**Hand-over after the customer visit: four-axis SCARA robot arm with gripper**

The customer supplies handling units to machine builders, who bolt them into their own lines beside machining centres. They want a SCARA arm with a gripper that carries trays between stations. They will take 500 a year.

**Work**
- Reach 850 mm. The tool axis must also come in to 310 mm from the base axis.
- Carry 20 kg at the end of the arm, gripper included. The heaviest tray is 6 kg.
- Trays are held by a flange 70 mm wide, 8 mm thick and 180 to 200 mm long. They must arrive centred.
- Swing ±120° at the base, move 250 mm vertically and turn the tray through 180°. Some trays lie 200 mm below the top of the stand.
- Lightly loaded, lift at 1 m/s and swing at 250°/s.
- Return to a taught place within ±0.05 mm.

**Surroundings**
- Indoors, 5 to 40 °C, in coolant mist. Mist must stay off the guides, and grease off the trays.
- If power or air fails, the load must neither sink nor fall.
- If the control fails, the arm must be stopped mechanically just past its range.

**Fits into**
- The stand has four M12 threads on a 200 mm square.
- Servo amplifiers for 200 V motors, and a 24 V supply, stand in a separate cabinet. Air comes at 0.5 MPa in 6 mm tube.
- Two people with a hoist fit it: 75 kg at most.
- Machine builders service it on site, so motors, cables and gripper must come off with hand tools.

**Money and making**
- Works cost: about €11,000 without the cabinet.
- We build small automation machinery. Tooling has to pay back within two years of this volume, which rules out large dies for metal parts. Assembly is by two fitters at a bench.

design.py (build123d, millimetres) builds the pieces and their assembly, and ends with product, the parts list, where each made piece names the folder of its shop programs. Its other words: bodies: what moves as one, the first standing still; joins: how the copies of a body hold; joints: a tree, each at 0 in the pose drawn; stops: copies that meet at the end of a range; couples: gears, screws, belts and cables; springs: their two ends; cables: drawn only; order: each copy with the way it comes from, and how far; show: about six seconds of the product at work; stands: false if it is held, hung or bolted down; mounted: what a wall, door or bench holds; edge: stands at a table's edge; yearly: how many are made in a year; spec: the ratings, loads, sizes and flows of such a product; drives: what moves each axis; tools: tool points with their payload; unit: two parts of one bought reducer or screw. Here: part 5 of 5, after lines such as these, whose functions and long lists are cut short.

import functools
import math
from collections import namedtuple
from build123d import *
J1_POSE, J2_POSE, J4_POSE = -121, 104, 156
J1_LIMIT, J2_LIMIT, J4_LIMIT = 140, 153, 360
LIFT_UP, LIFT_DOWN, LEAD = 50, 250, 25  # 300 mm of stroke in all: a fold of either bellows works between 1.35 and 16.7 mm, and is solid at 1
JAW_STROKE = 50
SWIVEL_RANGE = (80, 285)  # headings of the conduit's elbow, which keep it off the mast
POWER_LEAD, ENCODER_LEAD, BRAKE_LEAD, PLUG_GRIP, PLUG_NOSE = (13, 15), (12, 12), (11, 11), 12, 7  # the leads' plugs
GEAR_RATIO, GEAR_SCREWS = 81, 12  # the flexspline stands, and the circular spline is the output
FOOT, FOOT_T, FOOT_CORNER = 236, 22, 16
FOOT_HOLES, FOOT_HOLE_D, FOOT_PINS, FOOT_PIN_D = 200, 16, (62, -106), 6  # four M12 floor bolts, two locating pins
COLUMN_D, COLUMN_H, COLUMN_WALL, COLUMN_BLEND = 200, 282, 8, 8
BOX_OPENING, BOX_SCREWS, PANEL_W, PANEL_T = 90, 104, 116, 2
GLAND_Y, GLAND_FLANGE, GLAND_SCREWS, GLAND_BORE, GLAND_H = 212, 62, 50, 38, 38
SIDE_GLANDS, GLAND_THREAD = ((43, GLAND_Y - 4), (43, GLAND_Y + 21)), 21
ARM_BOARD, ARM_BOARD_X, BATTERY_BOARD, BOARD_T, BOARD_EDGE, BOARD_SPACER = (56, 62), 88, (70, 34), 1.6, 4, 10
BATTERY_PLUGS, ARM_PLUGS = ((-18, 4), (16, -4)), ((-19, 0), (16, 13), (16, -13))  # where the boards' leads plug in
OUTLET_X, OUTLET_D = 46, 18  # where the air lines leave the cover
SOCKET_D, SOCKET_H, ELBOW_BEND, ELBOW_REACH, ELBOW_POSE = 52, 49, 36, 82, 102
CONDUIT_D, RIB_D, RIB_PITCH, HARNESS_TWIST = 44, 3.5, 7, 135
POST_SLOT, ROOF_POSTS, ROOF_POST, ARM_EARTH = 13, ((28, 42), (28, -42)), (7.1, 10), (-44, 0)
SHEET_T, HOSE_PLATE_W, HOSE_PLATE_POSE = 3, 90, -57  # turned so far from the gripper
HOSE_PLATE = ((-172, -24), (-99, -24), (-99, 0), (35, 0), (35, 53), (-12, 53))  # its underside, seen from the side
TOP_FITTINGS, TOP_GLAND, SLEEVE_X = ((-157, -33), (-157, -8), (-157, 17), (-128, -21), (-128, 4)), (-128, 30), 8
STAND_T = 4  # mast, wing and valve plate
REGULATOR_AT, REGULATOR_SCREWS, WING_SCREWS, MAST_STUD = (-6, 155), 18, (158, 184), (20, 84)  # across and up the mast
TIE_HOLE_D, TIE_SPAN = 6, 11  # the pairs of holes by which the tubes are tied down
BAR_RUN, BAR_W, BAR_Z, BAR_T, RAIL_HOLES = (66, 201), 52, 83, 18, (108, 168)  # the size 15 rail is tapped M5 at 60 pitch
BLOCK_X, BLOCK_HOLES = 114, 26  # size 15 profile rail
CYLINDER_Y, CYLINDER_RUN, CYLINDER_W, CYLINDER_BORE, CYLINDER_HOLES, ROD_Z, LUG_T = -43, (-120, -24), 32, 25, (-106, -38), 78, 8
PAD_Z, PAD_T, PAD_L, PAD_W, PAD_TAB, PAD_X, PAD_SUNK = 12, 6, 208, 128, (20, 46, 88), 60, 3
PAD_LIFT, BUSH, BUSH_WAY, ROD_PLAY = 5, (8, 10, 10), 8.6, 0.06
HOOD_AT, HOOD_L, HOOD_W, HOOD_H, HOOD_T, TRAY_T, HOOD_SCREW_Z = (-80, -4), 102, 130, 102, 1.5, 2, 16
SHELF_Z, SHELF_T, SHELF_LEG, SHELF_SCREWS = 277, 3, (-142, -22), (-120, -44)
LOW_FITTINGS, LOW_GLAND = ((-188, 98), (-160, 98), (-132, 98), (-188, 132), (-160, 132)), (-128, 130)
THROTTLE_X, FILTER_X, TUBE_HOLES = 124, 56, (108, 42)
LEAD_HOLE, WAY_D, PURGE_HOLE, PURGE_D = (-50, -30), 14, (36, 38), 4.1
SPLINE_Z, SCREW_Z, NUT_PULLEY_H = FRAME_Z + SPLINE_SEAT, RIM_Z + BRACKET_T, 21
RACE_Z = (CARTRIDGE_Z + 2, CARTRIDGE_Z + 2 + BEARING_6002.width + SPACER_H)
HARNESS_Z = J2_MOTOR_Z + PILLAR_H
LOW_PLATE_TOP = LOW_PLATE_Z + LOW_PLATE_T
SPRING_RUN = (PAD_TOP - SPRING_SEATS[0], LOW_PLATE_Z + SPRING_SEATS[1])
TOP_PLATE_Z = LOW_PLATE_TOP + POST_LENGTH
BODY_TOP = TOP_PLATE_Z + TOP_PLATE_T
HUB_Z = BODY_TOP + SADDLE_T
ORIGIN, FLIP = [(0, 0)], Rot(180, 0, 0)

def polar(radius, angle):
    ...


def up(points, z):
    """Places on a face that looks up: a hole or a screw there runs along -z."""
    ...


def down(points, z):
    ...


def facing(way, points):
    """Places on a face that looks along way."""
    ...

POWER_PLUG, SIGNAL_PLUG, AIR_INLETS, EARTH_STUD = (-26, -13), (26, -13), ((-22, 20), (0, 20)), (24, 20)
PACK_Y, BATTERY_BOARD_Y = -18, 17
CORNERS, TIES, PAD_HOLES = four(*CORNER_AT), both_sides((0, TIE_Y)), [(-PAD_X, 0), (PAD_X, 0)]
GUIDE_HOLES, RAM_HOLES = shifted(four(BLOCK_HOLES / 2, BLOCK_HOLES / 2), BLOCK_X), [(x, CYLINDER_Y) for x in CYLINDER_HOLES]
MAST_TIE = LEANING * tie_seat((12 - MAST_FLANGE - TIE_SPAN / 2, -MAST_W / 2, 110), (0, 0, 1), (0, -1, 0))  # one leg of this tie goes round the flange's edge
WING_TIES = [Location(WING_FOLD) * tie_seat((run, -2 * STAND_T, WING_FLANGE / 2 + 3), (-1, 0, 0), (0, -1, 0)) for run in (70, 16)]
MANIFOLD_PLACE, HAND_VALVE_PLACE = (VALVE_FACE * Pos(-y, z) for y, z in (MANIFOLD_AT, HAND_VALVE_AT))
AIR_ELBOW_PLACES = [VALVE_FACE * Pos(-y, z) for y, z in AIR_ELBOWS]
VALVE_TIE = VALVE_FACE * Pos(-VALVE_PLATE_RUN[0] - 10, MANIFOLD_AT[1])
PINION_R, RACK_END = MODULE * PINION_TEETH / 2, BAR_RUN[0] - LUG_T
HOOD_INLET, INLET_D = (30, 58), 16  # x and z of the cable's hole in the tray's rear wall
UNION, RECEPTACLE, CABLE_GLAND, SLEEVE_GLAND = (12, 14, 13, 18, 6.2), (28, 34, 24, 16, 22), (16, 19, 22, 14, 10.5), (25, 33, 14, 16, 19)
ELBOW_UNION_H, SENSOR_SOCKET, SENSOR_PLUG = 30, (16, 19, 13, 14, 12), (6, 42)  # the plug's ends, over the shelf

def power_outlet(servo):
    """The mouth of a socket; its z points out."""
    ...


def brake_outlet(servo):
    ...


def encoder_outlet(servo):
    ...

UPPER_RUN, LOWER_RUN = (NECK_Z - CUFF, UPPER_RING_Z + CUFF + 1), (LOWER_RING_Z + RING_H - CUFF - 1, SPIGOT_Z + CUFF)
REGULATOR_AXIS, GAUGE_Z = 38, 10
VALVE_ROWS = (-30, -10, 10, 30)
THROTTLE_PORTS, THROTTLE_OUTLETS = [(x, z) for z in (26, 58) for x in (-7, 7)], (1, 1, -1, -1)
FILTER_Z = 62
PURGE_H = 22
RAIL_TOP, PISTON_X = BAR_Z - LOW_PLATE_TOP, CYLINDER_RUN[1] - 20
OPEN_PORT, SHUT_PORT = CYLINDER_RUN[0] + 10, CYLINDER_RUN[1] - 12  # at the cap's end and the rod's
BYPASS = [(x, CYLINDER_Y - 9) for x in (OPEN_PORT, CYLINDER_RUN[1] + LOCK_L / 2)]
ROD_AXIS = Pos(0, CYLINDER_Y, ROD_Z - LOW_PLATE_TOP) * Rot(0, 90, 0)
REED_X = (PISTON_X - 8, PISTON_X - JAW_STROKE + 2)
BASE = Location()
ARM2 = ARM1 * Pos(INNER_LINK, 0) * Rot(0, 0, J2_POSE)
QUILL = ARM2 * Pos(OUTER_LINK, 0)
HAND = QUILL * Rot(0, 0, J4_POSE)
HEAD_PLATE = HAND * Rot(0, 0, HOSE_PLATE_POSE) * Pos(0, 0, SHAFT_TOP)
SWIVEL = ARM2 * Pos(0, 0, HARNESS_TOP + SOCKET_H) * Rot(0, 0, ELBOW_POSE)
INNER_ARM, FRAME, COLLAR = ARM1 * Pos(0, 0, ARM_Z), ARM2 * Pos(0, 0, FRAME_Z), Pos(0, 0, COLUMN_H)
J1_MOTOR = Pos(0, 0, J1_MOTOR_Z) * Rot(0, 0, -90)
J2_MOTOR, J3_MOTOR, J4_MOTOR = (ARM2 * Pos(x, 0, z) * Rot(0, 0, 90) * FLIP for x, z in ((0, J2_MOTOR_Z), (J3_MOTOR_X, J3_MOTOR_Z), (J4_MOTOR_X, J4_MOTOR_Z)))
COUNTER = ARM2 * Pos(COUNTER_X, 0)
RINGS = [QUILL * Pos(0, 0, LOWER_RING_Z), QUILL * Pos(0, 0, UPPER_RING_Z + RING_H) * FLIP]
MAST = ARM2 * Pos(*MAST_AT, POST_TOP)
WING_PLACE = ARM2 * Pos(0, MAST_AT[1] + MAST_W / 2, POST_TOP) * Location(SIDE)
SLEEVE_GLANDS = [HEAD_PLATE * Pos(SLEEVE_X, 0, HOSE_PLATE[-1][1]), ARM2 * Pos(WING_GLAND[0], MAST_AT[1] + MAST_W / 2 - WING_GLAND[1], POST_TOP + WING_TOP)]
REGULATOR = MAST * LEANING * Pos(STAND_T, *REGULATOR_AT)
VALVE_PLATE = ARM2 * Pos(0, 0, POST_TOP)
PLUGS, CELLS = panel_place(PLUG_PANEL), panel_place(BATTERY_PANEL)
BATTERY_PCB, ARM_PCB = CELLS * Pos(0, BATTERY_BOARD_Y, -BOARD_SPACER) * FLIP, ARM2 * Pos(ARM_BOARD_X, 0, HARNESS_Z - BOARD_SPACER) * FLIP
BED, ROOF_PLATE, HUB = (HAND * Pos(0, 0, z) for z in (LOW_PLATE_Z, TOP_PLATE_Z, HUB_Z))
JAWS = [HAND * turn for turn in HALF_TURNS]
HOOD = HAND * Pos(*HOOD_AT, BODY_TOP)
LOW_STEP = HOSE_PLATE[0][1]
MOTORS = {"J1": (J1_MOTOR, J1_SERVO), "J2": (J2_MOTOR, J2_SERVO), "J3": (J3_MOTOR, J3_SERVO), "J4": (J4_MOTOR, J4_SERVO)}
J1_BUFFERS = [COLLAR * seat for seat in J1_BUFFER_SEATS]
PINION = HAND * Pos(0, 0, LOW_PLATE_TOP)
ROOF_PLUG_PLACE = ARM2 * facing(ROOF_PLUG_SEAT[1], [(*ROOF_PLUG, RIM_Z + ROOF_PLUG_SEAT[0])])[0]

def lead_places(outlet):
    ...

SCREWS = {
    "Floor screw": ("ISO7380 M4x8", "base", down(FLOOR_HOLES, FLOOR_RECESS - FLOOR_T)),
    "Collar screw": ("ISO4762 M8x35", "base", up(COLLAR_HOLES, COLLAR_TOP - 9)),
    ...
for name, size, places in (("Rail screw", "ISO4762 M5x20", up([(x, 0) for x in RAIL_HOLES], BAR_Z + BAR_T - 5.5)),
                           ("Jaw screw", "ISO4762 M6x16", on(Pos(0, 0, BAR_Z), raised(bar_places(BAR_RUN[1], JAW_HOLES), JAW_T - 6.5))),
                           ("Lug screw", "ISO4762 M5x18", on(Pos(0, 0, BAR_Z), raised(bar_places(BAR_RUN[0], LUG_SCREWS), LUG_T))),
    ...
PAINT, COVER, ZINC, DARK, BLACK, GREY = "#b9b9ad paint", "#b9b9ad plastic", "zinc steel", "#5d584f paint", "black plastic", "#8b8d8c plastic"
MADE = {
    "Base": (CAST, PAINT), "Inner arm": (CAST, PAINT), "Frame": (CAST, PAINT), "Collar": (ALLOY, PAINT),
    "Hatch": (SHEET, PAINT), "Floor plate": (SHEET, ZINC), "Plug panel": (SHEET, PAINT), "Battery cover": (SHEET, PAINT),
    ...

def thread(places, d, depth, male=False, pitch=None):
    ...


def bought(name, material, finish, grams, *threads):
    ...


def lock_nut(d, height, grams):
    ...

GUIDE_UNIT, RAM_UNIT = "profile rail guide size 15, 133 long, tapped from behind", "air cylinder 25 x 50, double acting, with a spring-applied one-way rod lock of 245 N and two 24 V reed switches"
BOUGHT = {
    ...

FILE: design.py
    "Sensor plug": bought("keyed circular cable plug M16, 8 ways, 60 V 3 A", "brass", "nickel", 35, thread(down(ORIGIN, SENSOR_PLUG[0]), 16, SENSOR_SOCKET[2] - SENSOR_PLUG[0], pitch=0.75)),
    "Union nut": lock_nut(12, 4, 2), "Gland nut": lock_nut(16, 4, 4), "Sleeve nut": lock_nut(25, 5, 10), "Lock nut": lock_nut(28, 5, 11),
    "Regulator": bought("air pressure regulator 0.05 to 0.85 MPa", "aluminium", GREY, 380, thread(facing((0, -1, 0), [(REGULATOR_AXIS, -25, GAUGE_Z)]), 10, 10, pitch=1),
                        thread(facing((-1, 0, 0), [(0, side * REGULATOR_SCREWS / 2, 0) for side in (1, -1)]), 5, 10)),
    "Gauge": bought("pressure gauge 50 mm, 1 MPa", "stainless steel", "stainless steel", 120, thread(up(ORIGIN, 0), 10, 8, True, 1)),
    "Manifold": bought("manifold with two detented 5/2 double-solenoid valves 24 V 1 W", "aluminium", GREY, 450), "Hand valve": bought("3/2 shut-off hand valve 6 mm", "PBT-GF30", "#d9502a plastic", 70),
    "Air elbow": bought("push-in elbow 6 mm with fixing eye", "PBT-GF30", BLACK, 10),
    "Throttle block": bought("block of four one-way throttles with pilot-operated check valves, 6 mm in, 4 mm out", "aluminium", "nickel", 160),
    "Filter": bought("in-line air filter 6 mm with foot", "aluminium", GREY, 110), "Purge throttle": bought("push-in needle throttle 6 mm, M5", "brass", "nickel", 12, thread(up(ORIGIN, 0), 5, 5, True)),
    "Terminal strip": bought("terminal strip, 9 ways, 24 V", "PA6", GREY, 60),
    "Rail": bought(GUIDE_UNIT, "steel", "steel", 195, thread(up([(x, 0) for x in RAIL_HOLES], RAIL_TOP), 5, 8)), "Guide block": bought(GUIDE_UNIT, "steel", "steel", 180, thread(down(GUIDE_HOLES, 0), 4, 6)),
    "Cylinder": bought(RAM_UNIT, "aluminium", "aluminium", 250, thread(down(RAM_HOLES, 0), 5, 8)), "Reed switch": bought(RAM_UNIT, "PA6", BLACK, 0.6),
    "Rod lock": bought(RAM_UNIT, "aluminium", "aluminium", 90),
    "Piston": bought(RAM_UNIT, "steel", "steel", 80, thread([ROD_AXIS * Pos(0, 0, BAR_RUN[0] - LUG_T)], 5, 11)),
}


# ================================================================ bodies and joints
def copies(*names):
    """ "Rail" is Rail-1, "Rail 2" is Rail-2, "Rail 1 2" both; a set of screws gives all of its copies."""
    found = []
    for name in names:
        words = name.split()
        numbers = [w for w in words if w.isdigit()]
        piece = " ".join(words[:len(words) - len(numbers)])
        found += [f"{piece}-{n}" for n in numbers or range(1, 1 + (len(SCREWS[piece][2]) if piece in SCREWS else 1))]
    return found


def run_of(name, first, last):
    return " ".join([name, *map(str, range(first, last + 1))])


def jaw_screws(k, *names):
    return [run_of(name, 1 + (k - 1) * len(SCREWS[name][2]) // 2, k * len(SCREWS[name][2]) // 2) for name in names]


BODIES = {
    "base": ["Base"],
    "J1 rotor": ["J1 rotor", "J1 key", "J1 wave generator", "J1 end washer"],
    "inner arm": ["Inner arm", "Core plug 1 2 3 4", "Grease plug 1 2", "J1 circular spline", "J1 output O-ring", "Diamond pin 3", "Shoulder lid", "Elbow lid", "J2 circular spline", "J2 output O-ring",
                  "Elbow dowel", "J2 stop"],
    "outer arm": ["Frame", "J2 striker", "J2 buffer", "J2 lip seal", "J2 flexspline", "J2 housing O-ring", *(f"J{n} {part}" for n in (2, 3, 4) for part in ("motor", "stator", "encoder")),
                  "J3 brake", "J4 brake", "Power plug 2 3 4", "Encoder plug 2 3 4", "Brake plug 1 2", "Roof plug",
                  "Motor plate 1 2", run_of("Washer", 1, 12), "Cartridge", "Cartridge outer race 1 2", "Spline nut ring", "Screw nut ring", "Nut bracket", "Dowel", "Diamond pin",
                  "Lift belt", "First roll belt", "Second roll belt", "Pillar 1 2 3 4", "Harness plate", "Board spacer 5 6 7 8", "Arm board", "Swivel socket", "Left cover", "Right cover", "Cover grommet",
                  "Roof gasket", "Back seam seal", "Roof seam seal", "Nose seam seal", "Rim seal", "Sleeve gland 2", "Sleeve nut 2",
                  "Plate grommet", "Roof post 1 2", "Earth nut 2", "Nose cover", "Lower bellows", "Neck clamp 1 2", "Post 1 2 3 4", "Mast", "Wing", "Regulator", "Gauge", "Valve plate", "Manifold", "Hand valve", "Air elbow 1 2"],
    "J2 rotor": ["J2 rotor", "Key", "J2 wave generator", "End washer"],
    "J3 rotor": ["J3 rotor", "Key 2", "Lift motor pulley", "Side disc"],
    "J4 rotor": ["J4 rotor", "Key 3", "Roll motor pulley", "Side disc 2"],
    "countershaft": ["Countershaft", "Key 4", "Counter pulley", "Side disc 3", "End washer 2", "Race spacer", "Cartridge inner race 1 2"],
    "screw nut": ["Screw nut", "Screw nut pulley"],
    "spline nut": ["Spline nut", "Spline nut pulley"],
    "swivel": ["Swivel elbow"],
    "shaft": ["Shaft", "Stop collar 1 2", "Bumper 1 2", "Ring inner race 1 2", "Lower tube", "Upper tube", "Top collar", "Hose plate", run_of("Elbow union", 1, 5), "Sleeve gland", "Sleeve nut", run_of("Union", 3, 7),
              run_of("Union nut", 3, 12), "Cable gland", "Sensor socket", "Sensor plug", "Gland nut 1 2", "Tool hub", "Saddle", "Top plate", "Bottom plate", "Corner post 1 2 3 4", "Guide bush 1 2 3 4", "Pad spring 1 2",
              "Hub dowel", "Catch screw", "Pinion pin", "Purge throttle", "Tie mount 1 2 3", run_of("Limiter", 3, 10), "Rod lock 1 2",
              "Guide block 1 2", "Cylinder 1 2", "Reed switch 1 2 3 4", "End cover 1 2", "Pane 1 2", "Tray", "Press nut 1 2", "Terminal strip", "Hood", "Shelf", "Tray grommet", "Shelf grommet", "Throttle block", "Filter"],
    "pad": ["Pad", "Tie post 1 2", "Limiter 1 2"],
    "pinion": ["Pinion"],
    "lower ring": ["Bellows ring", "Ring outer race", "Ring clamp"],
    "upper ring": ["Bellows ring 2", "Ring outer race 2", "Ring clamp 2", "Upper bellows"],
    **{name: [f"{piece} {k}" for piece in ("Rail", "Piston", "Slide bar", "Drive lug", "Rack", "Jaw", "Finger", "Nest")] + jaw_screws(k, *(n for n, s in SCREWS.items() if s[1] == "jaws"))
       for k, name in ((1, "right jaw"), (2, "left jaw"))},
}
UP, DOWN = (0, 0, 1), (0, 0, -1)


def spot(frame, *point):
    return [round(v, 3) for v in (frame * Pos(*point)).position]


def way(frame, vector=UP):
    return [round(v, 6) for v in (frame * Pos(*vector)).position - frame.position]


def hinge(name, parent, moves, at, limit=None, pose=0):
    return {"name": name, "type": "hinge", "on": parent, "moves": moves, "at": list(at.position), "axis": UP, **({"range": [-limit - pose, limit - pose]} if limit else {})}


SWIVEL_ENDS = [heading - ELBOW_POSE for heading in SWIVEL_RANGE]
# The ranges are the bare robot's. With this tooling the controller's user limits keep the wide gripper off the column, and the roll
# between 100 and 360 degrees: from 6 to 98, and a turn lower, the outside hoses would meet the outer arm
JOINTS = [
    hinge("J1", "base", "inner arm", INNER_ARM, J1_LIMIT, J1_POSE), hinge("J1 rotor", "base", "J1 rotor", J1_MOTOR),
    hinge("J2", "inner arm", "outer arm", FRAME, J2_LIMIT, J2_POSE), hinge("J2 rotor", "outer arm", "J2 rotor", J2_MOTOR),
    hinge("J4", "outer arm", "spline nut", QUILL * Pos(0, 0, SPLINE_Z), J4_LIMIT, J4_POSE), hinge("J4 rotor", "outer arm", "J4 rotor", J4_MOTOR),
    hinge("countershaft", "outer arm", "countershaft", COUNTER * Pos(0, 0, RACE_Z[1])),
    {"name": "J3", "type": "slide", "on": "spline nut", "moves": "shaft", "at": spot(QUILL, 0, 0, SPLINE_Z), "axis": UP, "range": [-LIFT_DOWN, LIFT_UP]},
    hinge("screw nut", "outer arm", "screw nut", QUILL * Pos(0, 0, SCREW_Z)), hinge("J3 rotor", "outer arm", "J3 rotor", J3_MOTOR),
    hinge("lower ring", "shaft", "lower ring", RINGS[0]), hinge("upper ring", "shaft", "upper ring", RINGS[1]),
    hinge("swivel", "outer arm", "swivel", SWIVEL) | {"range": SWIVEL_ENDS, "slack": True},  # beyond its stops the conduit bends
    hinge("pinion", "shaft", "pinion", PINION),
    {"name": "pad", "type": "slide", "on": "shaft", "moves": "pad", "at": spot(HAND, 0, 0, LOW_PLATE_TOP), "axis": UP, "range": [0, PAD_LIFT]},
    *({"name": name, "type": "slide", "on": "shaft", "moves": name, "at": spot(jaw, BLOCK_X, 0, BAR_Z - 10), "axis": way(jaw, (-1, 0, 0)), "range": [0, JAW_STROKE]}
      for name, jaw in zip(("right jaw", "left jaw"), JAWS)),
]


# ================================================================ cables and tubes
def along(body, frame, *points):
    """Points on a body: x, y, z, and a direction where it is given."""
    return [(body, (frame * Pos(*p[:3])).position, Vector(way(frame, p[3])) if len(p) > 3 else None) for p in points]


def aimed(route):
    spots = [point for _, point, _ in route]
    chords = [b - a for a, b in zip(spots, spots[1:])]
    pairs = zip(chords[:1] + chords, chords + chords[-1:])
    return [(body, point, (given or a.normalized() * b.length + b.normalized() * a.length).normalized()) for (body, point, given), (a, b) in zip(route, pairs)]


def strand(route, angle, radius, twist=0):
    """One line of a bundle, beside the bundle's middle."""
    side, found = Vector(1, 0, 0), []
    for k, (body, point, heading) in enumerate(aimed(route)):
        side = (side - heading * side.dot(heading)).normalized()
        u, v = polar(radius, angle + twist * min(max(k - 2, 0) / max(len(route) - 8, 1), 1))
        found.append((body, point + side * u + heading.cross(side) * v, heading))
    return found


def cable(d, finish, *routes):
    return {"d": d, "finish": finish, "through": [[body, [round(v, 1) for v in point], [round(v, 3) for v in heading]] for body, point, heading in aimed(sum(routes, []))]}


def middle_line(route, step):
    """A route's points, and others between them about a step apart; each goes with the body of the nearer one."""
    route, found = aimed(route), []
    for (first, a, out), (second, b, into) in zip(route, route[1:]):
        run = (b - a).length
        c, d, count = a + out * (run / 3), b - into * (run / 3), round(run / step)
        for t in (k / count for k in range(count)):
            found.append((first if t < 0.5 else second, a * (1 - t) ** 3 + (c * (1 - t) + d * t) * (3 * t * (1 - t)) + b * t ** 3, None))
    return aimed(found + route[-1:])


def corrugation(route, turn=6):
    """A conduit's ribs, as one that is wound round it"""
    side, rib = Vector(1, 0, 0), []
    for k, (body, point, heading) in enumerate(middle_line(route, RIB_PITCH / turn)):
        side = (side - heading * side.dot(heading)).normalized()
        u, v = polar((CONDUIT_D - RIB_D) / 2, 360 * k / turn)
        rib.append((body, point + side * u + heading.cross(side) * v, None))
    return [cable(RIB_D, CONDUIT_FINISH, [point for point in aimed(rib)[turn // 2:-turn // 2] if point[0] == body]) for body in ("base", "swivel")]


def on_seat(seat, radius):
    """The middle of a bundle that is tied down on a sheet of the outer arm."""
    return along("outer arm", seat, (0, 0, radius, X))


def lashing(seat, radius):
    """A cable tie through the sheet's two holes and round the bundle."""
    leg, r, back = TIE_SPAN / 2, radius + TIE_W / 2, -STAND_T - TIE_W / 2
    return cable(TIE_W, TIE_FINISH, along("outer arm", seat, (0, 0, back - 1, Y), (0, leg, -STAND_T / 2, UP), (0, r, radius, UP), (0, 0, radius + r, RIGHT),
                                          (0, -r, radius, DOWN), (0, -leg, -STAND_T / 2, DOWN), (0, 0, back - 1, Y)))


def tie(route, k, radius, angle=0, reach=0):
    """A cable tie round a bundle at its k-th point; at that angle it reaches out over the cables beside it."""
    rim = [(angle + turn, reach if reach and turn in (0, 360) else radius) for turn in range(0, 361, 60)]
    return cable(TIE_W, TIE_FINISH, [(*strand(route, *polar_place)[k][:2], None) for polar_place in rim])


def in_base(*points):
    return along("base", BASE, *points)


def in_arm(*points):
    return along("outer arm", ARM2, *points)


def in_hand(*points):
    return along("shaft", HAND, *points)


def in_head(*points):
    return along("shaft", HEAD_PLATE, *points)


def plug_end(place, fitting):
    return along("base", PLUGS, (*place, PANEL_T - fitting[3], DOWN))


def motor_end(axis, outlet):
    frame, servo = MOTORS[axis]
    return along("base" if axis == "J1" else "outer arm", frame * outlet(servo), (0, 0, PLUG_GRIP, DOWN))


def board_end(body, frame, place, heading):
    return along(body, frame, (*place, BOARD_T, heading))

def elbow_inlet(k):
    return along("outer arm", VALVE_PLATE * AIR_ELBOW_PLACES[k], (-48, 0, 8, X))


def elbow_outlet(k):
    return along("outer arm", VALVE_PLATE * AIR_ELBOW_PLACES[k], (-24, 9, 8, Y))


X, Y, BACK, RIGHT = (1, 0, 0), (0, 1, 0), (-1, 0, 0), (0, -1, 0)
POWER, SIGNAL, EARTH, AIR, JACKET = "black rubber", "#2f5f8f plastic", "#7fa32b plastic", "#ddd8c4 plastic", "#8f9193 plastic"
CONDUIT_FINISH, TIE_FINISH, TIE_W, BUNDLE_R = "#4b5258 plastic", "#a9b08a plastic", 2.5, 9
POWER_IN, SIGNAL_IN, MOUTH = plug_end(POWER_PLUG, RECEPTACLE), plug_end(SIGNAL_PLUG, RECEPTACLE), ELBOW_BEND + 0.5
CONDUIT = (in_base((0, GLAND_Y, COLUMN_H + GLAND_H, UP), (14, 216, 378), (60, 226, 450), (96, 236, 539), (110, 244, 615), (96, 248, 682), (57, 250, 733), (-95, 252, 777))
           + along("swivel", SWIVEL, (305, 0, 79), (ELBOW_REACH, 0, MOUTH, BACK)))
HARNESS = (in_base((0, GLAND_Y, COLUMN_H - 4, UP)) + CONDUIT + along("swivel", SWIVEL, (ELBOW_BEND, 0, MOUTH, BACK), (10.5, 0, 26), (0, 0, 0, DOWN))
           + in_arm((0, 0, HARNESS_Z, DOWN)))
WAYS = [strand(HARNESS, 40 * k, 12, HARNESS_TWIST) for k in range(9)]
TIE_SEATS = [(VALVE_PLATE * VALVE_TIE, BUNDLE_R), (MAST * MAST_TIE, BUNDLE_R), *((WING_PLACE * seat, BUNDLE_R + 5) for seat in WING_TIES)]  # the wing's take the sensor cable too
UP_THE_MAST = (in_arm((47, -23, 728)) + on_seat(*TIE_SEATS[1]) + in_arm((14, -17, 800), (-24, 8, 818)) + sum((on_seat(seat * Pos(0, 5), BUNDLE_R) for seat, _ in TIE_SEATS[2:]), [])
               + in_arm((-166, 28, 795), (-192, 35, 826)) + along("outer arm", SLEEVE_GLANDS[1], (0, 0, -SLEEVE_GLAND[3], UP)))
SLEEVE = (along("outer arm", SLEEVE_GLANDS[1], (0, 0, SLEEVE_GLAND[2], UP)) + in_arm((-180, 37, 930), (-122, 37, 937), (-22, 18, 916), (8, 12, 910))
          + in_head((-42, 138, -50), (-86, 114, -37), (-113, 88, -3), (-117, 70, 49), (-103, 52, 80), (-75, 34, 102), (-40, 16, 109), (-5, 4, 98),
                    (SLEEVE_X, 0, HOSE_PLATE[-1][1] + SLEEVE_GLAND[2], DOWN)))
TO_THE_HEAD = UP_THE_MAST + SLEEVE + in_head((SLEEVE_X, 0, HOSE_PLATE[-1][1] - SLEEVE_GLAND[3], DOWN))
ROUND_THE_BACK = on_seat(*TIE_SEATS[0]) + in_arm((-92, -60, 608), (-88, -66, 642), (-68, -60, 668), (-20, -50, 673), (22, -42, 676), (48, -30, 700))
DROP = in_hand((-92, 116, 770), (-85, 112, 705), (-84, 110, 618), (-94, 110, 529), (-119, 112, 452), (-142, 112, 385))
BEHIND_THE_HAND = in_hand((-88, 100, 194), (-40, 94, 218), (25, 76, 232))
WIDE_LOOP = in_hand((98, 45, 262), (135, 35, 270), (174, 20, 250), (209, 4, 214), (212, -18, 184), (180, -48, 172))
PURGE_LINE, JAW_LINES = 0, (1, 2, 3, 4)  # each keeps its number on the hose plate and on the shelf; valve 1 feeds lines 1 and 2, valve 2 lines 3 and 4


def head_run(k):
    """From the mast through the sleeve to a union on the hose plate."""
    x, y = TOP_FITTINGS[k]
    return strand(TO_THE_HEAD, 72 * k, 6) + in_head((-24, y / 3, 13, BACK), (-85, y, 10, BACK), (x + 15, y, LOW_STEP + SHEET_T + ELBOW_UNION_H, BACK))


def under_shelf(k):
    x, y = LOW_FITTINGS[k]
    return in_hand((x, y, SHELF_Z - UNION[3], DOWN), (x + 12, y, 215)) + strand(BEHIND_THE_HAND, 72 * k, 5.5)


def throttle_end(k, side, heading):
    x, z = THROTTLE_PORTS[k]
    return along("shaft", HUB, (THROTTLE_X + x, side * 20, z, heading))


def cylinder_tube(k):
    """The lower pair of throttles serves the left jaw, the upper pair the right; of each, the first shuts it and the second opens it."""
    side, (x, z), port = THROTTLE_OUTLETS[k], THROTTLE_PORTS[k], (SHUT_PORT, OPEN_PORT)[k % 2]
    drop = TUBE_HOLES[0] + x / 2.5, side * TUBE_HOLES[1]
    level = [] if side * -port > 80 else [(drop[0] - 16, drop[1], TOP_PLATE_Z - 7, BACK), (15 - side * port, side * -CYLINDER_Y, TOP_PLATE_Z - 7, BACK)]
    return cable(4, AIR, throttle_end(k, side, (0, side, 0)), in_hand((THROTTLE_X + x - 4, side * 40, HUB_Z + z - 10), (*drop, BODY_TOP, DOWN), (*drop, TOP_PLATE_Z + 6, DOWN), *level,
                                                                     (-side * port, side * -CYLINDER_Y, LOW_PLATE_TOP + 40, DOWN)))


def bypass(jaw):
    (start, y), (end, _), z, bend = *BYPASS, LOW_PLATE_TOP + 40, 13
    return cable(4, AIR, along("shaft", jaw, (start, y, z, UP), (start + bend, y, z + bend, X), (end - bend, y, z + bend, X), (end, y, z, DOWN)))


def reed_lead(k):
    side, (dx, dy) = (1, 1, -1, -1)[k], polar(3, 90 * k)
    x, y, (hx, hy) = side * REED_X[k % 2], side * (CYLINDER_Y + 8), LEAD_HOLE
    toward = (Vector(hx, hy) - Vector(x, y)).normalized()
    level = [(*(Vector(x, y, 108) + toward * 9), tuple(toward)), (*(Vector(hx + dx, hy + dy, 108) - toward * 9), tuple(toward))] * (side < 0)
    return cable(2.5, POWER, in_hand((x, y, LOW_PLATE_TOP + 44, UP), *level, (hx + dx, hy + dy, TOP_PLATE_Z + 3, UP), (hx + dx, hy + dy, BODY_TOP + 24, UP),
                                     (HOOD_AT[0] + 6, HOOD_AT[1] - 32 + 8 * k, BODY_TOP + TRAY_T + 22, DOWN)))


CABLES = [
    cable(CONDUIT_D - RIB_D, CONDUIT_FINISH, CONDUIT), *corrugation(CONDUIT),
    cable(7, POWER, POWER_IN, in_base((24, 200, 208), (18, 130, 164), (10, 60, 132), (4, 4, 118), (0, -34, 124)), motor_end("J1", power_outlet)),
    cable(5, SIGNAL, SIGNAL_IN, in_base((-26, 200, 210), (-30, 110, 168), (-42, 50, 147)), motor_end("J1", encoder_outlet)),
    cable(3, EARTH, POWER_IN, in_base((12, 226, 234), (-18, 230, 253)), along("base", PLUGS, (*EARTH_STUD, -5, UP))),
    *(cable(1.5, finish, along("base", CELLS, (x, PACK_Y, -24, DOWN), (x / 2 - 8, 0, -35)), board_end("base", BATTERY_PCB, (BATTERY_PLUGS[0][0] + pin, BATTERY_PLUGS[0][1]), DOWN))
      for finish, x, pin in (("#b02a20 plastic", -29.6, 0), (POWER, 29.6, 2))),
    cable(3, "#b02a20 plastic", board_end("base", BATTERY_PCB, BATTERY_PLUGS[1], UP), in_base((-22, 218, 202)), along("base", PLUGS, (*SIGNAL_PLUG, PANEL_T - RECEPTACLE[3], UP))),
    cable(6, POWER, POWER_IN, WAYS[0], in_arm((-2, 18, 592), (0, 35, 556)), motor_end("J2", power_outlet)),
    cable(6, POWER, POWER_IN, WAYS[1], in_arm((18, 16, 596), (58, 30, 582), (88, 38, 556)), motor_end("J4", power_outlet)),
    cable(6, POWER, POWER_IN, WAYS[2], in_arm((22, 10, 608), (60, 22, 598), (110, 38, 602), (150, 40, 608)), motor_end("J3", power_outlet)),
    cable(5, JACKET, POWER_IN, WAYS[3], in_arm((24, -2, 604), (52, -2, 602)), board_end("outer arm", ARM_PCB, ARM_PLUGS[0], DOWN)),
    cable(4, JACKET, board_end("outer arm", ARM_PCB, ARM_PLUGS[1], UP), in_arm((110, -20, 604), (128, -36, 598), (146, -40, 612), (160, -38, 624)), motor_end("J3", brake_outlet)),
    cable(4, JACKET, board_end("outer arm", ARM_PCB, ARM_PLUGS[2], UP), in_arm((102, 6, 604), (97, -18, 594), (94, -34, 578)), motor_end("J4", brake_outlet)),
    cable(5, SIGNAL, SIGNAL_IN, WAYS[4], in_arm((20, -16, 596), (62, -26, 590), (102, -48, 602), (130, -44, 622)), motor_end("J3", encoder_outlet)),
    cable(5, SIGNAL, SIGNAL_IN, WAYS[5], in_arm((18, -10, 612), (50, -16, 608), (65, -34, 600), (63, -40, 578)), motor_end("J4", encoder_outlet)),
    cable(5, SIGNAL, SIGNAL_IN, WAYS[6], in_arm((-14, -18, 592), (-30, -38, 566), (-34, -38, 542)), motor_end("J2", encoder_outlet)),
    cable(3, EARTH, along("base", PLUGS, (*EARTH_STUD, -5, DOWN)), in_base((-14, 220, 262)), HARNESS, in_arm((-8, 0, 616), (-32, 0, 614), (*ARM_EARTH, HARNESS_Z - 5, UP))),
    # Air to the regulator, on through the shut-off valve to the manifold, and from there to the hand
    cable(6, AIR, plug_end(AIR_INLETS[1], UNION), WAYS[7], in_arm((0, 4, 612), (30, 4, 610), (OUTLET_X, 3.5, HARNESS_Z - 4, UP), (OUTLET_X, 3.5, 664, UP), (52, 44, 690), (48, 72, 722), (42, 76, 770), (62, 80, 814)),
          along("outer arm", REGULATOR, (REGULATOR_AXIS, 36, -2, RIGHT))),
    cable(6, AIR, along("outer arm", REGULATOR, (REGULATOR_AXIS, -25, -10, RIGHT)),
          in_arm((96, -32, 802), (111, -30, 762), (116, -24, 713), (96, -26, 678), (40, -56, 668), (-54, -78, 658), (-108, -62, 590), (-112, -10, 470), (-130, 60, 424), (-130, 86, 421), (-110, 104, 421)), elbow_inlet(1)),
    cable(6, AIR, elbow_outlet(1), in_arm((-101, 74, 447), (-112, 102, 447), (-112, 127, 456), (-98, 126, 467)), elbow_inlet(0)),
    cable(6, AIR, elbow_outlet(0), along("outer arm", VALVE_PLATE * AIR_ELBOW_PLACES[0], (-24, 14, 8, Y))),
    cable(6, AIR, in_arm((-99, 62, 523, UP), (-98, 62, 549, UP))),
    *(cable(6, POWER, along("outer arm", VALVE_PLATE * MANIFOLD_PLACE, (35, y, 15, X)), strand(ROUND_THE_BACK, 72 * k, 5.5), head_run(k)) for k, y in zip(JAW_LINES, VALVE_ROWS)),
    cable(6, POWER, plug_end(AIR_INLETS[0], UNION), WAYS[8], in_arm((2, -4, 610), (30, -4, 608), (OUTLET_X, -3.5, HARNESS_Z - 4, UP), (OUTLET_X, -3.5, 664, UP), (44, -16, 700)), head_run(PURGE_LINE)),
    cable(34, "#232323 rubber", SLEEVE),
    *(cable(6, POWER if k == PURGE_LINE else AIR, in_head((*top, LOW_STEP + SHEET_T - UNION[3], DOWN)), strand(DROP, 72 * k, 6), in_hand((*low, SHELF_Z + UNION[2], DOWN)))
      for k, (top, low) in enumerate(zip(TOP_FITTINGS, LOW_FITTINGS))),
    *(cable(6, AIR, under_shelf(JAW_LINES[k]), strand(WIDE_LOOP, 120 * k, 5), in_hand((THROTTLE_X + THROTTLE_PORTS[k][0] + 14, -46, 170)), throttle_end(k, -1, Y)) for k in (0, 1)),
    *(cable(6, AIR, under_shelf(JAW_LINES[k]), in_hand((74, 66, 232), (THROTTLE_X + THROTTLE_PORTS[k][0] - 8, 50, 208)), throttle_end(k, 1, RIGHT)) for k in (2, 3)),
    cable(6, POWER, under_shelf(PURGE_LINE), strand(WIDE_LOOP, 240, 5), in_hand((120, -62, 178), (62, -52, 198), (FILTER_X - 10, -18, HUB_Z + FILTER_Z, Y))),
    cable(6, POWER, along("shaft", HUB, (FILTER_X - 10, 18, FILTER_Z, Y), (*PURGE_HOLE, PURGE_H, DOWN))),
    *(cylinder_tube(k) for k in range(4)), *(bypass(jaw) for jaw in JAWS),
    # The valve cable and the sensor cable are tied along the conduit. The one loops round the swivel's axis and the other rises along it, so that neither is pulled
    cable(7, JACKET, SIGNAL_IN, in_base((18, 220, 238), (*SIDE_GLANDS[1], COLUMN_H - 12, UP), (*SIDE_GLANDS[1], COLUMN_H + 24, UP)), strand(CONDUIT, -15, 26, -75)[1:4],
          strand(CONDUIT, -150, 26)[5:-1], along("swivel", SWIVEL, (215, 8, 20), (150, 27, 34), (112, 22, 62)),
          in_arm((-22, 0, 771), (0, -22, 771), (22, 0, 771), (18, 50, 770), (34, 82, 752), (44, 88, 712), (14, 82, 674), (-30, 76, 628), (-48, 78, 570), (-60, 98, 535), (-86, 104, 540), (-95, 79, 553, RIGHT))),
    *(cable(4, POWER, along("outer arm", VALVE_PLATE * MANIFOLD_PLACE, (-35, y + 4, 12, BACK), (-48, y + 6, 12, BACK), (-61, y + 4, 25, UP), (-47, y, 38, X))) for y in VALVE_ROWS),
    cable(10, JACKET, SIGNAL_IN, in_base((12, 200, 224), (*SIDE_GLANDS[0], COLUMN_H - 14, UP), (*SIDE_GLANDS[0], COLUMN_H + 24, UP)), strand(CONDUIT, -40, 27.5, -80)[1:4],
          strand(CONDUIT, -128, 27.5)[5:-1], along("swivel", SWIVEL, (112, 0, 8), (72, 28, 16), (38, 40, 48), (18, 28, 84)),
          in_arm((-8, 22, 808), (-36, 32, 818)), *(on_seat(seat * Pos(0, -9), 7) for seat, _ in TIE_SEATS[2:]),
          in_arm((-164, 50, 798), (-198, 64, 830), (-202, 72, 876), (-164, 72, 915), (-88, 62, 920), (-20, 42, 905)),
          in_head((-34, 140, -73), (-82, 134, -48), (-108, 111, -3), (-110, 92, 52), (-92, 72, 84), (-56, 50, 104), (-16, 30, 108), (14, 2, 104), (15, -27, 80), (-14, -40, 64), (-42, -38, 32), (-82, -28, 24),
                  (-120, 4, 29), (*TOP_GLAND, 0, DOWN), (*TOP_GLAND, LOW_STEP - 14, DOWN)),
          in_hand((-60, 98, 769), (-73, 92, 641), (-92, 90, 509), (-100, 88, 397), (-103, 85, 338), (-134, 82, 311), (-164, 82, 342), (-172, 86, 408), (-164, 92, 446), (-136, 98, 462), (-108, 104, 437),
                  (-108, 114, 392), (-122, 126, 352), (*LOW_GLAND, SHELF_Z + SENSOR_PLUG[1], DOWN))),
    cable(10, JACKET, in_hand((*LOW_GLAND, SHELF_Z - SENSOR_SOCKET[3], DOWN), (-116, 130, 212), (-78, 124, 190)),
          along("shaft", HOOD, (HOOD_INLET[0], 90, HOOD_INLET[1], RIGHT), (HOOD_INLET[0], 56, HOOD_INLET[1], RIGHT), (6, 8, TRAY_T + 22, DOWN))),
    *(reed_lead(k) for k in range(4)),
    *(tie(middle_line(CONDUIT, 9), k, 23, -30, 34) for k in (8, 9)), *(tie(CONDUIT, k, 23, -136, 34) for k in (6, 7)), tie(CONDUIT, -1, SOCKET_D / 2 + 2),
    *(tie(SLEEVE, k, 18) for k in (2, 3, 4, 8, 10)), *(tie(DROP, k, 10) for k in (1, 2, 3)), tie(WIDE_LOOP, 2, 9.5), *(lashing(*seat) for seat in TIE_SEATS),
]


# ================================================================ order of assembly
def put(name, frame=BASE, side=UP, travel=60):
    return [{"put": copies(*([name] if isinstance(name, str) else name)), "from": way(frame, side), "travel": travel}]


def drive(*names):
    """Screws go in along their axes, those that are parallel in one step."""
    steps = {}
    for copy in copies(*names):
        piece, number = copy.rsplit("-", 1)
        size, _, places = SCREWS[piece]
        steps.setdefault((piece, *way(places[int(number) - 1])), {"put": [], "from": way(places[int(number) - 1]), "travel": int(size.split("x")[1]) + 2})["put"].append(copy)
    return list(steps.values())


def group(name, *steps):
    return [{"group": name, "steps": sum(steps, [])}]


def fit(name, frame=BASE, side=UP, travel=60):
    return [{"put": [f"@{name}"], "from": way(frame, side), "travel": travel}]


def loop(name, how="wound"):
    """Endless belts are laid over their pulleys, and bellows drawn over the shaft"""
    return [{"put": copies(name), "in_place": how}]


def motor(axis):
    return [f"{axis} {part}" for part in ("motor", "stator", "rotor", "encoder") + ("brake",) * bool(MOTORS[axis][1].brake)]


def reducer(axis):
    return [f"{axis} flexspline", f"{axis} circular spline"]


def plug_in(name, outlet, *numbers):
    return sum((put(f"{name} plug {k}", lead_places(outlet)[k - 1], travel=10) for k in numbers), [])


def race(name, k):
    return [f"{name} inner race {k}", f"{name} outer race {k}"]


SEAM_SEALS = ["Back seam seal", "Roof seam seal", "Nose seam seal"]
ORDER = sum([
    put("Base"),
    # Each motor's bare shaft goes through its seal first. Key and wave generator follow in the open, and the reducer is slid over them
    group("J1 reducer", put(reducer("J1")), put("J1 housing O-ring", side=DOWN, travel=15), put("J1 output O-ring", travel=10)),
    group("shoulder", put("J1 motor flange"), put("J1 lip seal", travel=20), put(motor("J1"), side=DOWN), drive("J1 motor screw"), put("J1 key", J1_MOTOR, X, 10),
          put("J1 wave generator", travel=30), put("J1 end washer", travel=30), drive("J1 end screw"), fit("J1 reducer"), put("Collar", travel=45), drive("J1 reducer screw", "Rim screw")),
    put("Diamond pin 2", travel=15), fit("shoulder", travel=170), drive("Collar screw"), put("Cable gland 2 3", travel=20), put("Conduit gland", travel=15), drive("Gland screw"),
    put("J1 stop", travel=45), drive("J1 stop screw"), *(put(f"J1 buffer {k}", place, travel=10) for k, place in enumerate(J1_BUFFERS, 1)), drive("Buffer screw"),
    group("plugs", put("Plug panel"), put(["Power receptacle", "Signal receptacle", "Union 1 2"], PLUGS, travel=25), put(["Lock nut 1 2", "Union nut 1 2"], PLUGS, DOWN, 25), drive("Earth screw"), put("Earth nut", PLUGS, travel=20)),
    group("cells", put("Battery cover"), put(["Battery", "Board spacer 1 2 3 4"], CELLS, DOWN, 15), drive("Battery screw"), put("Battery board", CELLS, DOWN, 15), drive("Battery board screw")),
    group("inner arm", put("Inner arm"), put(["Core plug 1 2 3 4", "Diamond pin 3"], side=DOWN, travel=20), put(["Elbow dowel", "J2 stop"], travel=30), drive("J2 stop screw")),
    fit("inner arm"), drive("J1 output screw"), put("Grease plug", travel=15), put("Shoulder lid", travel=10), drive("Shoulder lid screw"),
    group("J2 reducer", put(reducer("J2")), put("J2 housing O-ring", travel=15), put("J2 output O-ring", side=DOWN, travel=10)),
    group("elbow", put("Frame"), put("J2 lip seal", side=DOWN), put(motor("J2"), travel=90), drive("J2 motor screw"),
          [{"put": copies("Key"), "path": [way(J2_MOTOR, (4, 0, 0)), way(J2_MOTOR, (0, 0, 40))]}], put("J2 wave generator", side=DOWN), put("End washer", side=DOWN), drive("J2 end screw"),
          fit("J2 reducer", side=DOWN), drive("J2 reducer screw"), put("J2 buffer", side=DOWN, travel=20), put("J2 striker", side=DOWN, travel=20)),
    fit("elbow", travel=40), drive("J2 output screw"), put("Grease plug 2", side=DOWN, travel=15), put("Elbow lid", side=DOWN, travel=10), drive("Elbow lid screw"),
    group("cartridge", put("Cartridge"), put(race("Cartridge", 1), side=DOWN, travel=20), put("Race spacer", travel=40), put(race("Cartridge", 2), travel=20),
          put("Countershaft", side=DOWN), put("Key 4", COUNTER, X, 10)),
    fit("cartridge", travel=130), put(run_of("Washer", 9, 12), travel=80), drive("Cartridge screw"),
    put("Counter pulley", travel=80), put("End washer 2"), drive("Counter pulley screw"),
    put(["Spline nut ring", "Spline nut"], travel=110), drive("Spline ring screw"), put("Spline nut pulley", side=DOWN, travel=20), drive("Spline pulley screw"),
    loop("Second roll belt"), put("Side disc 3", side=DOWN, travel=10), drive("Pinion screw"),
    group("roll motor", put(motor("J4")), put("Key 3", J4_MOTOR, X, 10), put("Motor plate 2", side=DOWN, travel=40), drive("J4 motor screw"),
          put("Roll motor pulley", side=DOWN, travel=35), put("Side disc 2", side=DOWN, travel=10), drive("J4 end screw")),
    fit("roll motor", travel=80), loop("First roll belt"), put(run_of("Washer", 5, 8)), drive("J4 plate screw"),
    group("screw nut", put("Nut bracket"), put(["Screw nut ring", "Screw nut"], travel=30), drive("Screw ring screw"), put("Screw nut pulley", side=DOWN, travel=20), drive("Lift pulley screw")),
    group("lift motor", put(motor("J3")), put("Key 2", J3_MOTOR, X, 10), put("Motor plate", side=DOWN, travel=40), drive("J3 motor screw"),
          put("Lift motor pulley", side=DOWN, travel=35), put("Side disc", side=DOWN, travel=10), drive("J3 end screw")),
    fit("lift motor", travel=45), loop("Lift belt"), put(["Dowel", "Diamond pin"], travel=20), fit("screw nut", travel=45), drive("Bracket screw"), put(run_of("Washer", 1, 4), travel=20), drive("J3 plate screw"),
    put("Rim seal", travel=160), put("Shaft", travel=340), put("Bumper", side=DOWN, travel=120), put("Stop collar", side=DOWN, travel=120), put("Bumper 2", travel=140), put("Stop collar 2", travel=140), drive("Stop screw"),
    group("harness", put("Harness plate"), put("Plate grommet", travel=10), put("Roof post 1 2", side=DOWN, travel=15), put("Post 1 2 3 4", travel=15), drive("Post screw", "Bonding screw"), put("Earth nut 2", travel=10),
          put("Board spacer 5 6 7 8", side=DOWN, travel=15), drive("Spacer screw"), put("Arm board", side=DOWN, travel=15), drive("Arm board screw"),
          put("Roof gasket", travel=20), put(["Swivel socket", "Swivel elbow"], travel=15), drive("Socket screw")),
    put("Pillar 1 2 3 4"), fit("harness", travel=30), drive("Pillar screw"),
    # The harness is plugged into the motors, and only then is the base closed
    plug_in("Power", power_outlet, 1, 2, 3, 4), plug_in("Encoder", encoder_outlet, 1, 2, 3, 4), plug_in("Brake", brake_outlet, 1, 2),
    put("Panel gasket", side=Y, travel=10), fit("plugs", side=Y, travel=30), fit("cells", side=Y, travel=30), drive("Panel screw"), put("Floor plate", side=DOWN, travel=15), drive("Floor screw"),
    put("Hatch seal", side=RIGHT, travel=20), put("Hatch", side=RIGHT, travel=20), drive("Hatch screw"),
    group("mast", put("Mast"), put("Wing", ARM2, Y, 15), drive("Wing screw", "Web screw"), put("Sleeve gland 2", travel=20), put("Sleeve nut 2", side=DOWN, travel=18)), fit("mast", travel=15), drive("Mast screw"),
    group("regulator", put("Regulator"), put("Gauge", REGULATOR, RIGHT, 15)), fit("regulator", REGULATOR, X, 15), drive("Regulator screw"),
    put("Valve plate", ARM2, BACK, 50), drive("Valve plate screw", "Rear screw"), put(["Manifold", "Hand valve", "Air elbow 1 2"], ARM2, BACK, 15), drive("Valve screw"),
    group("left cover", put("Left cover"), put(SEAM_SEALS, ARM2, RIGHT, 10)), fit("left cover", ARM2, Y, 90), put("Cover grommet", ARM2, RIGHT, 20), put("Right cover", ARM2, RIGHT, 90), drive("Cover screw", "Roof screw"), put("Roof plug", ROOF_PLUG_PLACE, travel=10),
    put("Nose cover", side=DOWN, travel=200), drive("Nose screw"), put("Lower tube", side=DOWN, travel=100), put("Upper tube", travel=120),
    loop("Lower bellows", "threaded"), loop("Upper bellows", "threaded"),
    *(group(name, put(f"Bellows ring {k}"), put(race("Ring", k), side=side, travel=15)) + fit(name, side=side, travel=70)
      for k, name, side in ((1, "lower ring", DOWN), (2, "upper ring", UP))),
    *(loop(f"{name} clamp {k}", "opened") for name in ("Neck", "Ring") for k in (1, 2)),
    group("hose head", put("Hose plate"), put([run_of("Elbow union", 1, 5), "Cable gland", "Sleeve gland", "Tie mount 1 2 3"], travel=25), put([run_of("Union nut", 8, 12), "Gland nut", "Sleeve nut"], side=DOWN, travel=18)),
    put("Top collar", travel=30), drive("Top clamp screw"), fit("hose head", travel=20), drive("Hose plate screw"),
    group("hub", put("Tool hub"), put("Hub dowel", side=DOWN, travel=15)),
    group("hand top", put("Top plate"), put("Guide bush 3 4", side=DOWN, travel=15), put("Saddle", travel=15), fit("hub", travel=30), drive("Hub screw", "Saddle screw")),
    *(group(f"lug {k}", put(f"Drive lug {k}"), put(f"Rack {k}", jaw, BACK, 15), drive(*jaw_screws(k, "Rack screw")))
      + group(f"finger {k}", put(f"Finger {k}"), put(f"Nest {k}", travel=10), drive(*jaw_screws(k, "Nest screw"))) for k, jaw in enumerate(JAWS, 1)),
    *(group(f"slide {k}", put([f"Guide block {k}", f"Rail {k}"]), put(f"Slide bar {k}", travel=15), drive(*jaw_screws(k, "Rail screw")),
            fit(f"lug {k}", jaw, BACK, 15), drive(*jaw_screws(k, "Lug screw"))) for k, jaw in enumerate(JAWS, 1)),
    group("shelf", put("Shelf"), put("Shelf grommet", HAND, Y, 10), put([run_of("Union", 3, 7), "Sensor socket"], travel=25), put([run_of("Union nut", 3, 7), "Gland nut 2"], side=DOWN, travel=18)),
    group("tray", put("Tray"), put("Press nut", HAND, X, 10), put("Press nut 2", HAND, Y, 10), put("Tray grommet", HAND, Y, 10)),
    group("hand", put("Bottom plate"), put("Guide bush 1 2", travel=15), fit("slide 1", travel=20), fit("slide 2", travel=20), drive("Block screw"), put("Pinion", travel=25), put("Pinion pin", travel=35),
          put(["Cylinder 1", "Rod lock 1", "Piston 1", "Reed switch 1 2"]), put(["Cylinder 2", "Rod lock 2", "Piston 2", "Reed switch 3 4"]), drive("Cylinder screw", "Rod screw"),
          put(["Corner post 1 2 3 4", "Tie post 1 2"], travel=45), drive("Lower post screw"), put("Pad spring 1 2", side=DOWN, travel=15), put("Pad", side=DOWN, travel=15),
          put("Limiter 1 2", side=DOWN, travel=10), drive("Pad screw"), fit("hand top", travel=30), drive("Upper post screw"),
          *(put(f"End cover {k}", jaw, X, 70) + put(f"Pane {k}", jaw, RIGHT, 15) + put(run_of("Limiter", 4 * k - 1, 4 * k + 2), jaw, RIGHT, 10) for k, jaw in enumerate(JAWS, 1)), drive("End cover screw", "Pane screw"),
          fit("tray", travel=30), put("Terminal strip", travel=40), drive("Tray screw"),
          *(put(f"Jaw {k}", jaw, X, 15) + fit(f"finger {k}", side=DOWN, travel=15) for k, jaw in enumerate(JAWS, 1)), drive("Jaw screw", "Finger screw"),
          fit("shelf", HAND, Y, 20), drive("Shelf screw"), put("Purge throttle", travel=10), put(["Throttle block", "Filter"], travel=20), drive("Fitting screw")),
    fit("hand", side=DOWN, travel=50), put("Catch screw", HUB, Y, 20), drive("Hub clamp screw"),
    # The terminals stay open until the hand is on the shaft and its switches have been tried
    put("Sensor plug", travel=15), put("Hood", HAND, RIGHT, 135), drive("Hood screw"),
], [])

product = {
    "name": "SCARA robot with air gripper",
    "yearly": 500,
    "pieces": {**{name: {"folder": name.lower().replace(" ", "_"), "material": material, "finish": finish} for name, (material, finish) in MADE.items()},
               **BOUGHT, **{name: {"bought": size} for name, (size, _, _) in SCREWS.items()}},
    "bodies": {body: copies(*names, *(name for name, (_, owner, _) in SCREWS.items() if owner == body)) for body, names in BODIES.items()},
    "joins": [[*copies(a, b), how] for a, b, how in (
        ("J1 lip seal", "J1 motor flange", "press"), ("J2 lip seal", "Frame", "press"), ("J2 buffer", "Frame", "press"), ("J2 striker", "J2 buffer", "press"), ("Roof plug", "Left cover", "snap"),
        ("Hatch seal", "Base", "glue"), ("Rim seal", "Frame", "glue"), *((seal, "Left cover", "glue") for seal in SEAM_SEALS),
        ("Dowel", "Frame", "press"), ("Diamond pin", "Frame", "press"), ("Diamond pin 2", "Base", "press"), ("Diamond pin 3", "Inner arm", "press"), ("Elbow dowel", "Inner arm", "press"), ("Hub dowel", "Tool hub", "press"),
        *((f"Tie mount {k}", "Hose plate", "glue") for k in (1, 2, 3)),
        *((f"{a} {k}", b.format(k), how) for k in (1, 2, 3, 4) for a, b, how in (
            ("Core plug", "Inner arm", "press"), ("Guide bush", "Bottom plate" if k < 3 else "Top plate", "press"), ("Power plug", "J{} motor", "snap"), ("Encoder plug", "J{} encoder", "snap"))),
        ("Brake plug", "J3 brake", "snap"), ("Brake plug 2", "J4 brake", "snap"),
        ("Shaft", "Tool hub", "clamp"), ("Shaft", "Top collar", "clamp"), ("Neck clamp", "Lower bellows", "clamp"), ("Ring clamp 2", "Upper bellows", "clamp"),
        ("Ring clamp", "Bellows ring", "clamp"), ("Ring clamp 2", "Bellows ring 2", "clamp"),
        *((f"{a} {k}", b.format(k), how) for k in (1, 2) for a, b, how in (
            ("Stop collar", "Shaft", "clamp"), ("Bumper", "Stop collar {}", "glue"), ("Cartridge outer race", "Cartridge", "press"),
            ("Ring outer race", "Bellows ring {}", "glue"), ("Press nut", "Tray", "press"), ("Roof post", "Harness plate", "press"))))],
    "joints": JOINTS,
    "stops": [{"joint": "J3", "at": LIFT_UP, "between": copies("Bumper", "Spline nut pulley")}, {"joint": "J3", "at": -LIFT_DOWN, "between": copies("Bumper 2", "Screw nut")},
              {"joint": "pad", "at": 0, "between": copies("Tie post", "Guide bush")}, {"joint": "pad", "at": PAD_LIFT, "between": copies("Tie post", "Guide bush 3")},
              *({"joint": "swivel", "at": at, "between": copies("Swivel elbow", "Swivel socket")} for at in SWIVEL_ENDS),
              *({"joint": name, "at": at, "between": copies(f"Piston {k}", f"Cylinder {k}")} for k, name in ((1, "right jaw"), (2, "left jaw")) for at in (0, JAW_STROKE))],
    "couples": [
        {"follows": "J1 rotor", "drive": "J1", "ratio": GEAR_RATIO, "between": copies("J1 wave generator", "J1 circular spline"), "unit": True},
        {"follows": "J2 rotor", "drive": "J2", "ratio": -GEAR_RATIO, "between": copies("J2 wave generator", "J2 circular spline"), "unit": True},
        # The screw nut also turns with J4, one to one, or the shaft would screw itself up; here it follows the lift alone
        {"follows": "screw nut", "drive": "J3", "ratio": -360 / LEAD, "between": copies("Screw nut", "Shaft"), "unit": True},
        {"follows": "J3 rotor", "drive": "screw nut", "between": copies("Lift motor pulley", "Screw nut pulley"), "belt": "Lift belt-1"},
        {"follows": "countershaft", "drive": "J4", "between": copies("Countershaft", "Spline nut pulley"), "belt": "Second roll belt-1"},
        {"follows": "J4 rotor", "drive": "countershaft", "between": copies("Roll motor pulley", "Counter pulley"), "belt": "First roll belt-1"},
        {"follows": "pinion", "drive": "right jaw", "ratio": -math.degrees(1 / PINION_R), "between": copies("Pinion", "Rack")},
        {"follows": "left jaw", "drive": "pinion", "ratio": -math.radians(PINION_R), "between": copies("Rack 2", "Pinion")},
    ],

    # Motor torque x ratio x efficiency (0.75 in a strain wave gear, 0.85 in belt and screw, 0.9 in two belts); the cylinders pull at 0.5 MPa
    "drives": [
        {"joint": "J1", "by": copies("J1 motor", "J1 rotor"), "rated": 140, "peak": 400, "speed": 288},
        {"joint": "J2", "by": copies("J2 motor", "J2 rotor"), "rated": 75, "peak": 175, "speed": 412},
        {"joint": "J3", "by": copies("J3 motor", "J3 rotor"), "rated": 495, "peak": 1450, "speed": 1200, "brake": True, "with": "J4"},
        {"joint": "J4", "by": copies("J4 motor", "J4 rotor"), "rated": 7, "peak": 21, "speed": 1500, "brake": True},
        *({"joint": name, "by": copies(f"Cylinder {k}", f"Piston {k}"), "rated": 206, "peak": 206, "speed": 200} for k, name in ((1, "right jaw"), (2, "left jaw"))),
    ],
    # The declared speeds and peaks are those of each axis alone, lightly loaded. The controller is given the load's mass and centre, and scales speeds and
    # ramps so that inertia puts at most 150 N on the quill: then J2's bearing carries 232 of its 258 N m, J1's 550 of 850, and the shaft 72 MPa
    "tools": [{"on": "Tool hub-1", "at": spot(QUILL, 0, 0, PAD_Z), "payload_kg": 20}],
    "springs": [{"copy": "Lower bellows-1", "from": ["outer arm", spot(QUILL, 0, 0, LOWER_RUN[1])], "to": ["lower ring", spot(QUILL, 0, 0, LOWER_RUN[0])]},
                {"copy": "Upper bellows-1", "from": ["upper ring", spot(QUILL, 0, 0, UPPER_RUN[1])], "to": ["outer arm", spot(QUILL, 0, 0, UPPER_RUN[0])]},
                *({"copy": f"Pad spring-{k}", "from": ["pad", spot(HAND, *place, SPRING_RUN[0])], "to": ["shaft", spot(HAND, *place, SPRING_RUN[1])]} for k, place in enumerate(PAD_HOLES, 1))],
    # Rails, all from the controller's cabinet, through the two receptacles in the base:
    #   200 V, three phases, one servo amplifier an axis: J1 5 A (15 A peak), J2 and J3 2.6 A (7.8 A), J4 1.4 A (4.2 A); four cores of 1.5 mm2 (J1) or 0.75 mm2, one of them earth
    #   5 V, 0.5 A, and serial data: one screened cable an encoder, each to its amplifier's input
    #   3.6 V, 0.2 mA, from the battery through the battery board's fuse and diode, spliced into the encoders' cables at the signal receptacle
    #   24 V, 1 A, from the controller's brake relay, which opens both poles, through a fuse each on the arm board: J3 and J4 brakes, 0.33 A each.
    #     Their springs apply them when this is cut, and a diode with a 33 V zener across each coil lets them close in about 20 ms.
    #     J1 and J2 have none: without power their amplifiers short the windings, and the buffers take what is left
    #   24 V, 0.5 A: the valve cable from four hand outputs to the manifold's coils; the sensor cable, with a plug on the hand's shelf, from the four reed switches to four hand inputs
    #   Earth: from the power receptacle to the stud on the plug panel, and on to the stud on the harness plate; the motors' earth cores bond base and frame
    # The stop button on the controller opens its contactors and the brake relay. Air, 0.5 MPa: one line works the jaws, with a valve for each cylinder
    # (lines 1 and 2 shut and open the left jaw, 3 and 4 the right), and the other, line 0, purges their guides through a throttle.
    # The valves stay set without power, and the check valves keep the jaws shut without air. A spring sets each rod's lock, and the air that opens the jaw frees it:
    # locks and air hold the jaws with 902 N, where 20 kg thrown at the drives' peak press with 728.
    "cables": CABLES,
    "order": ORDER,
    "show": [{"move": {"right jaw": JAW_STROKE}, "seconds": 0.5}, {"move": {"J3": 35}, "seconds": 0.4},
             {"move": {"J1": 145, "J2": -150, "J4": 70, "swivel": 165, "lower ring": -70, "upper ring": -70}, "seconds": 1.6}, {"move": {"J3": -140}, "seconds": 0.7},
             {"move": {"right jaw": 0}, "seconds": 0.4}, {"move": {"J3": 35}, "seconds": 0.7},
             {"move": {"J1": 0, "J2": 0, "J4": 0, "swivel": 0, "lower ring": 0, "upper ring": 0}, "seconds": 1.6}, {"move": {"J3": 0}, "seconds": 0.4}],
    "stands": False, "mounted": ["Base-1"], "edge": [0, -1, FOOT / 2 + 10],
    "spec": {"grams": 60000, "volts": 200, "watts": 1750, "mates": [["Base-1", f"holes {FOOT_HOLES}"]]},
}
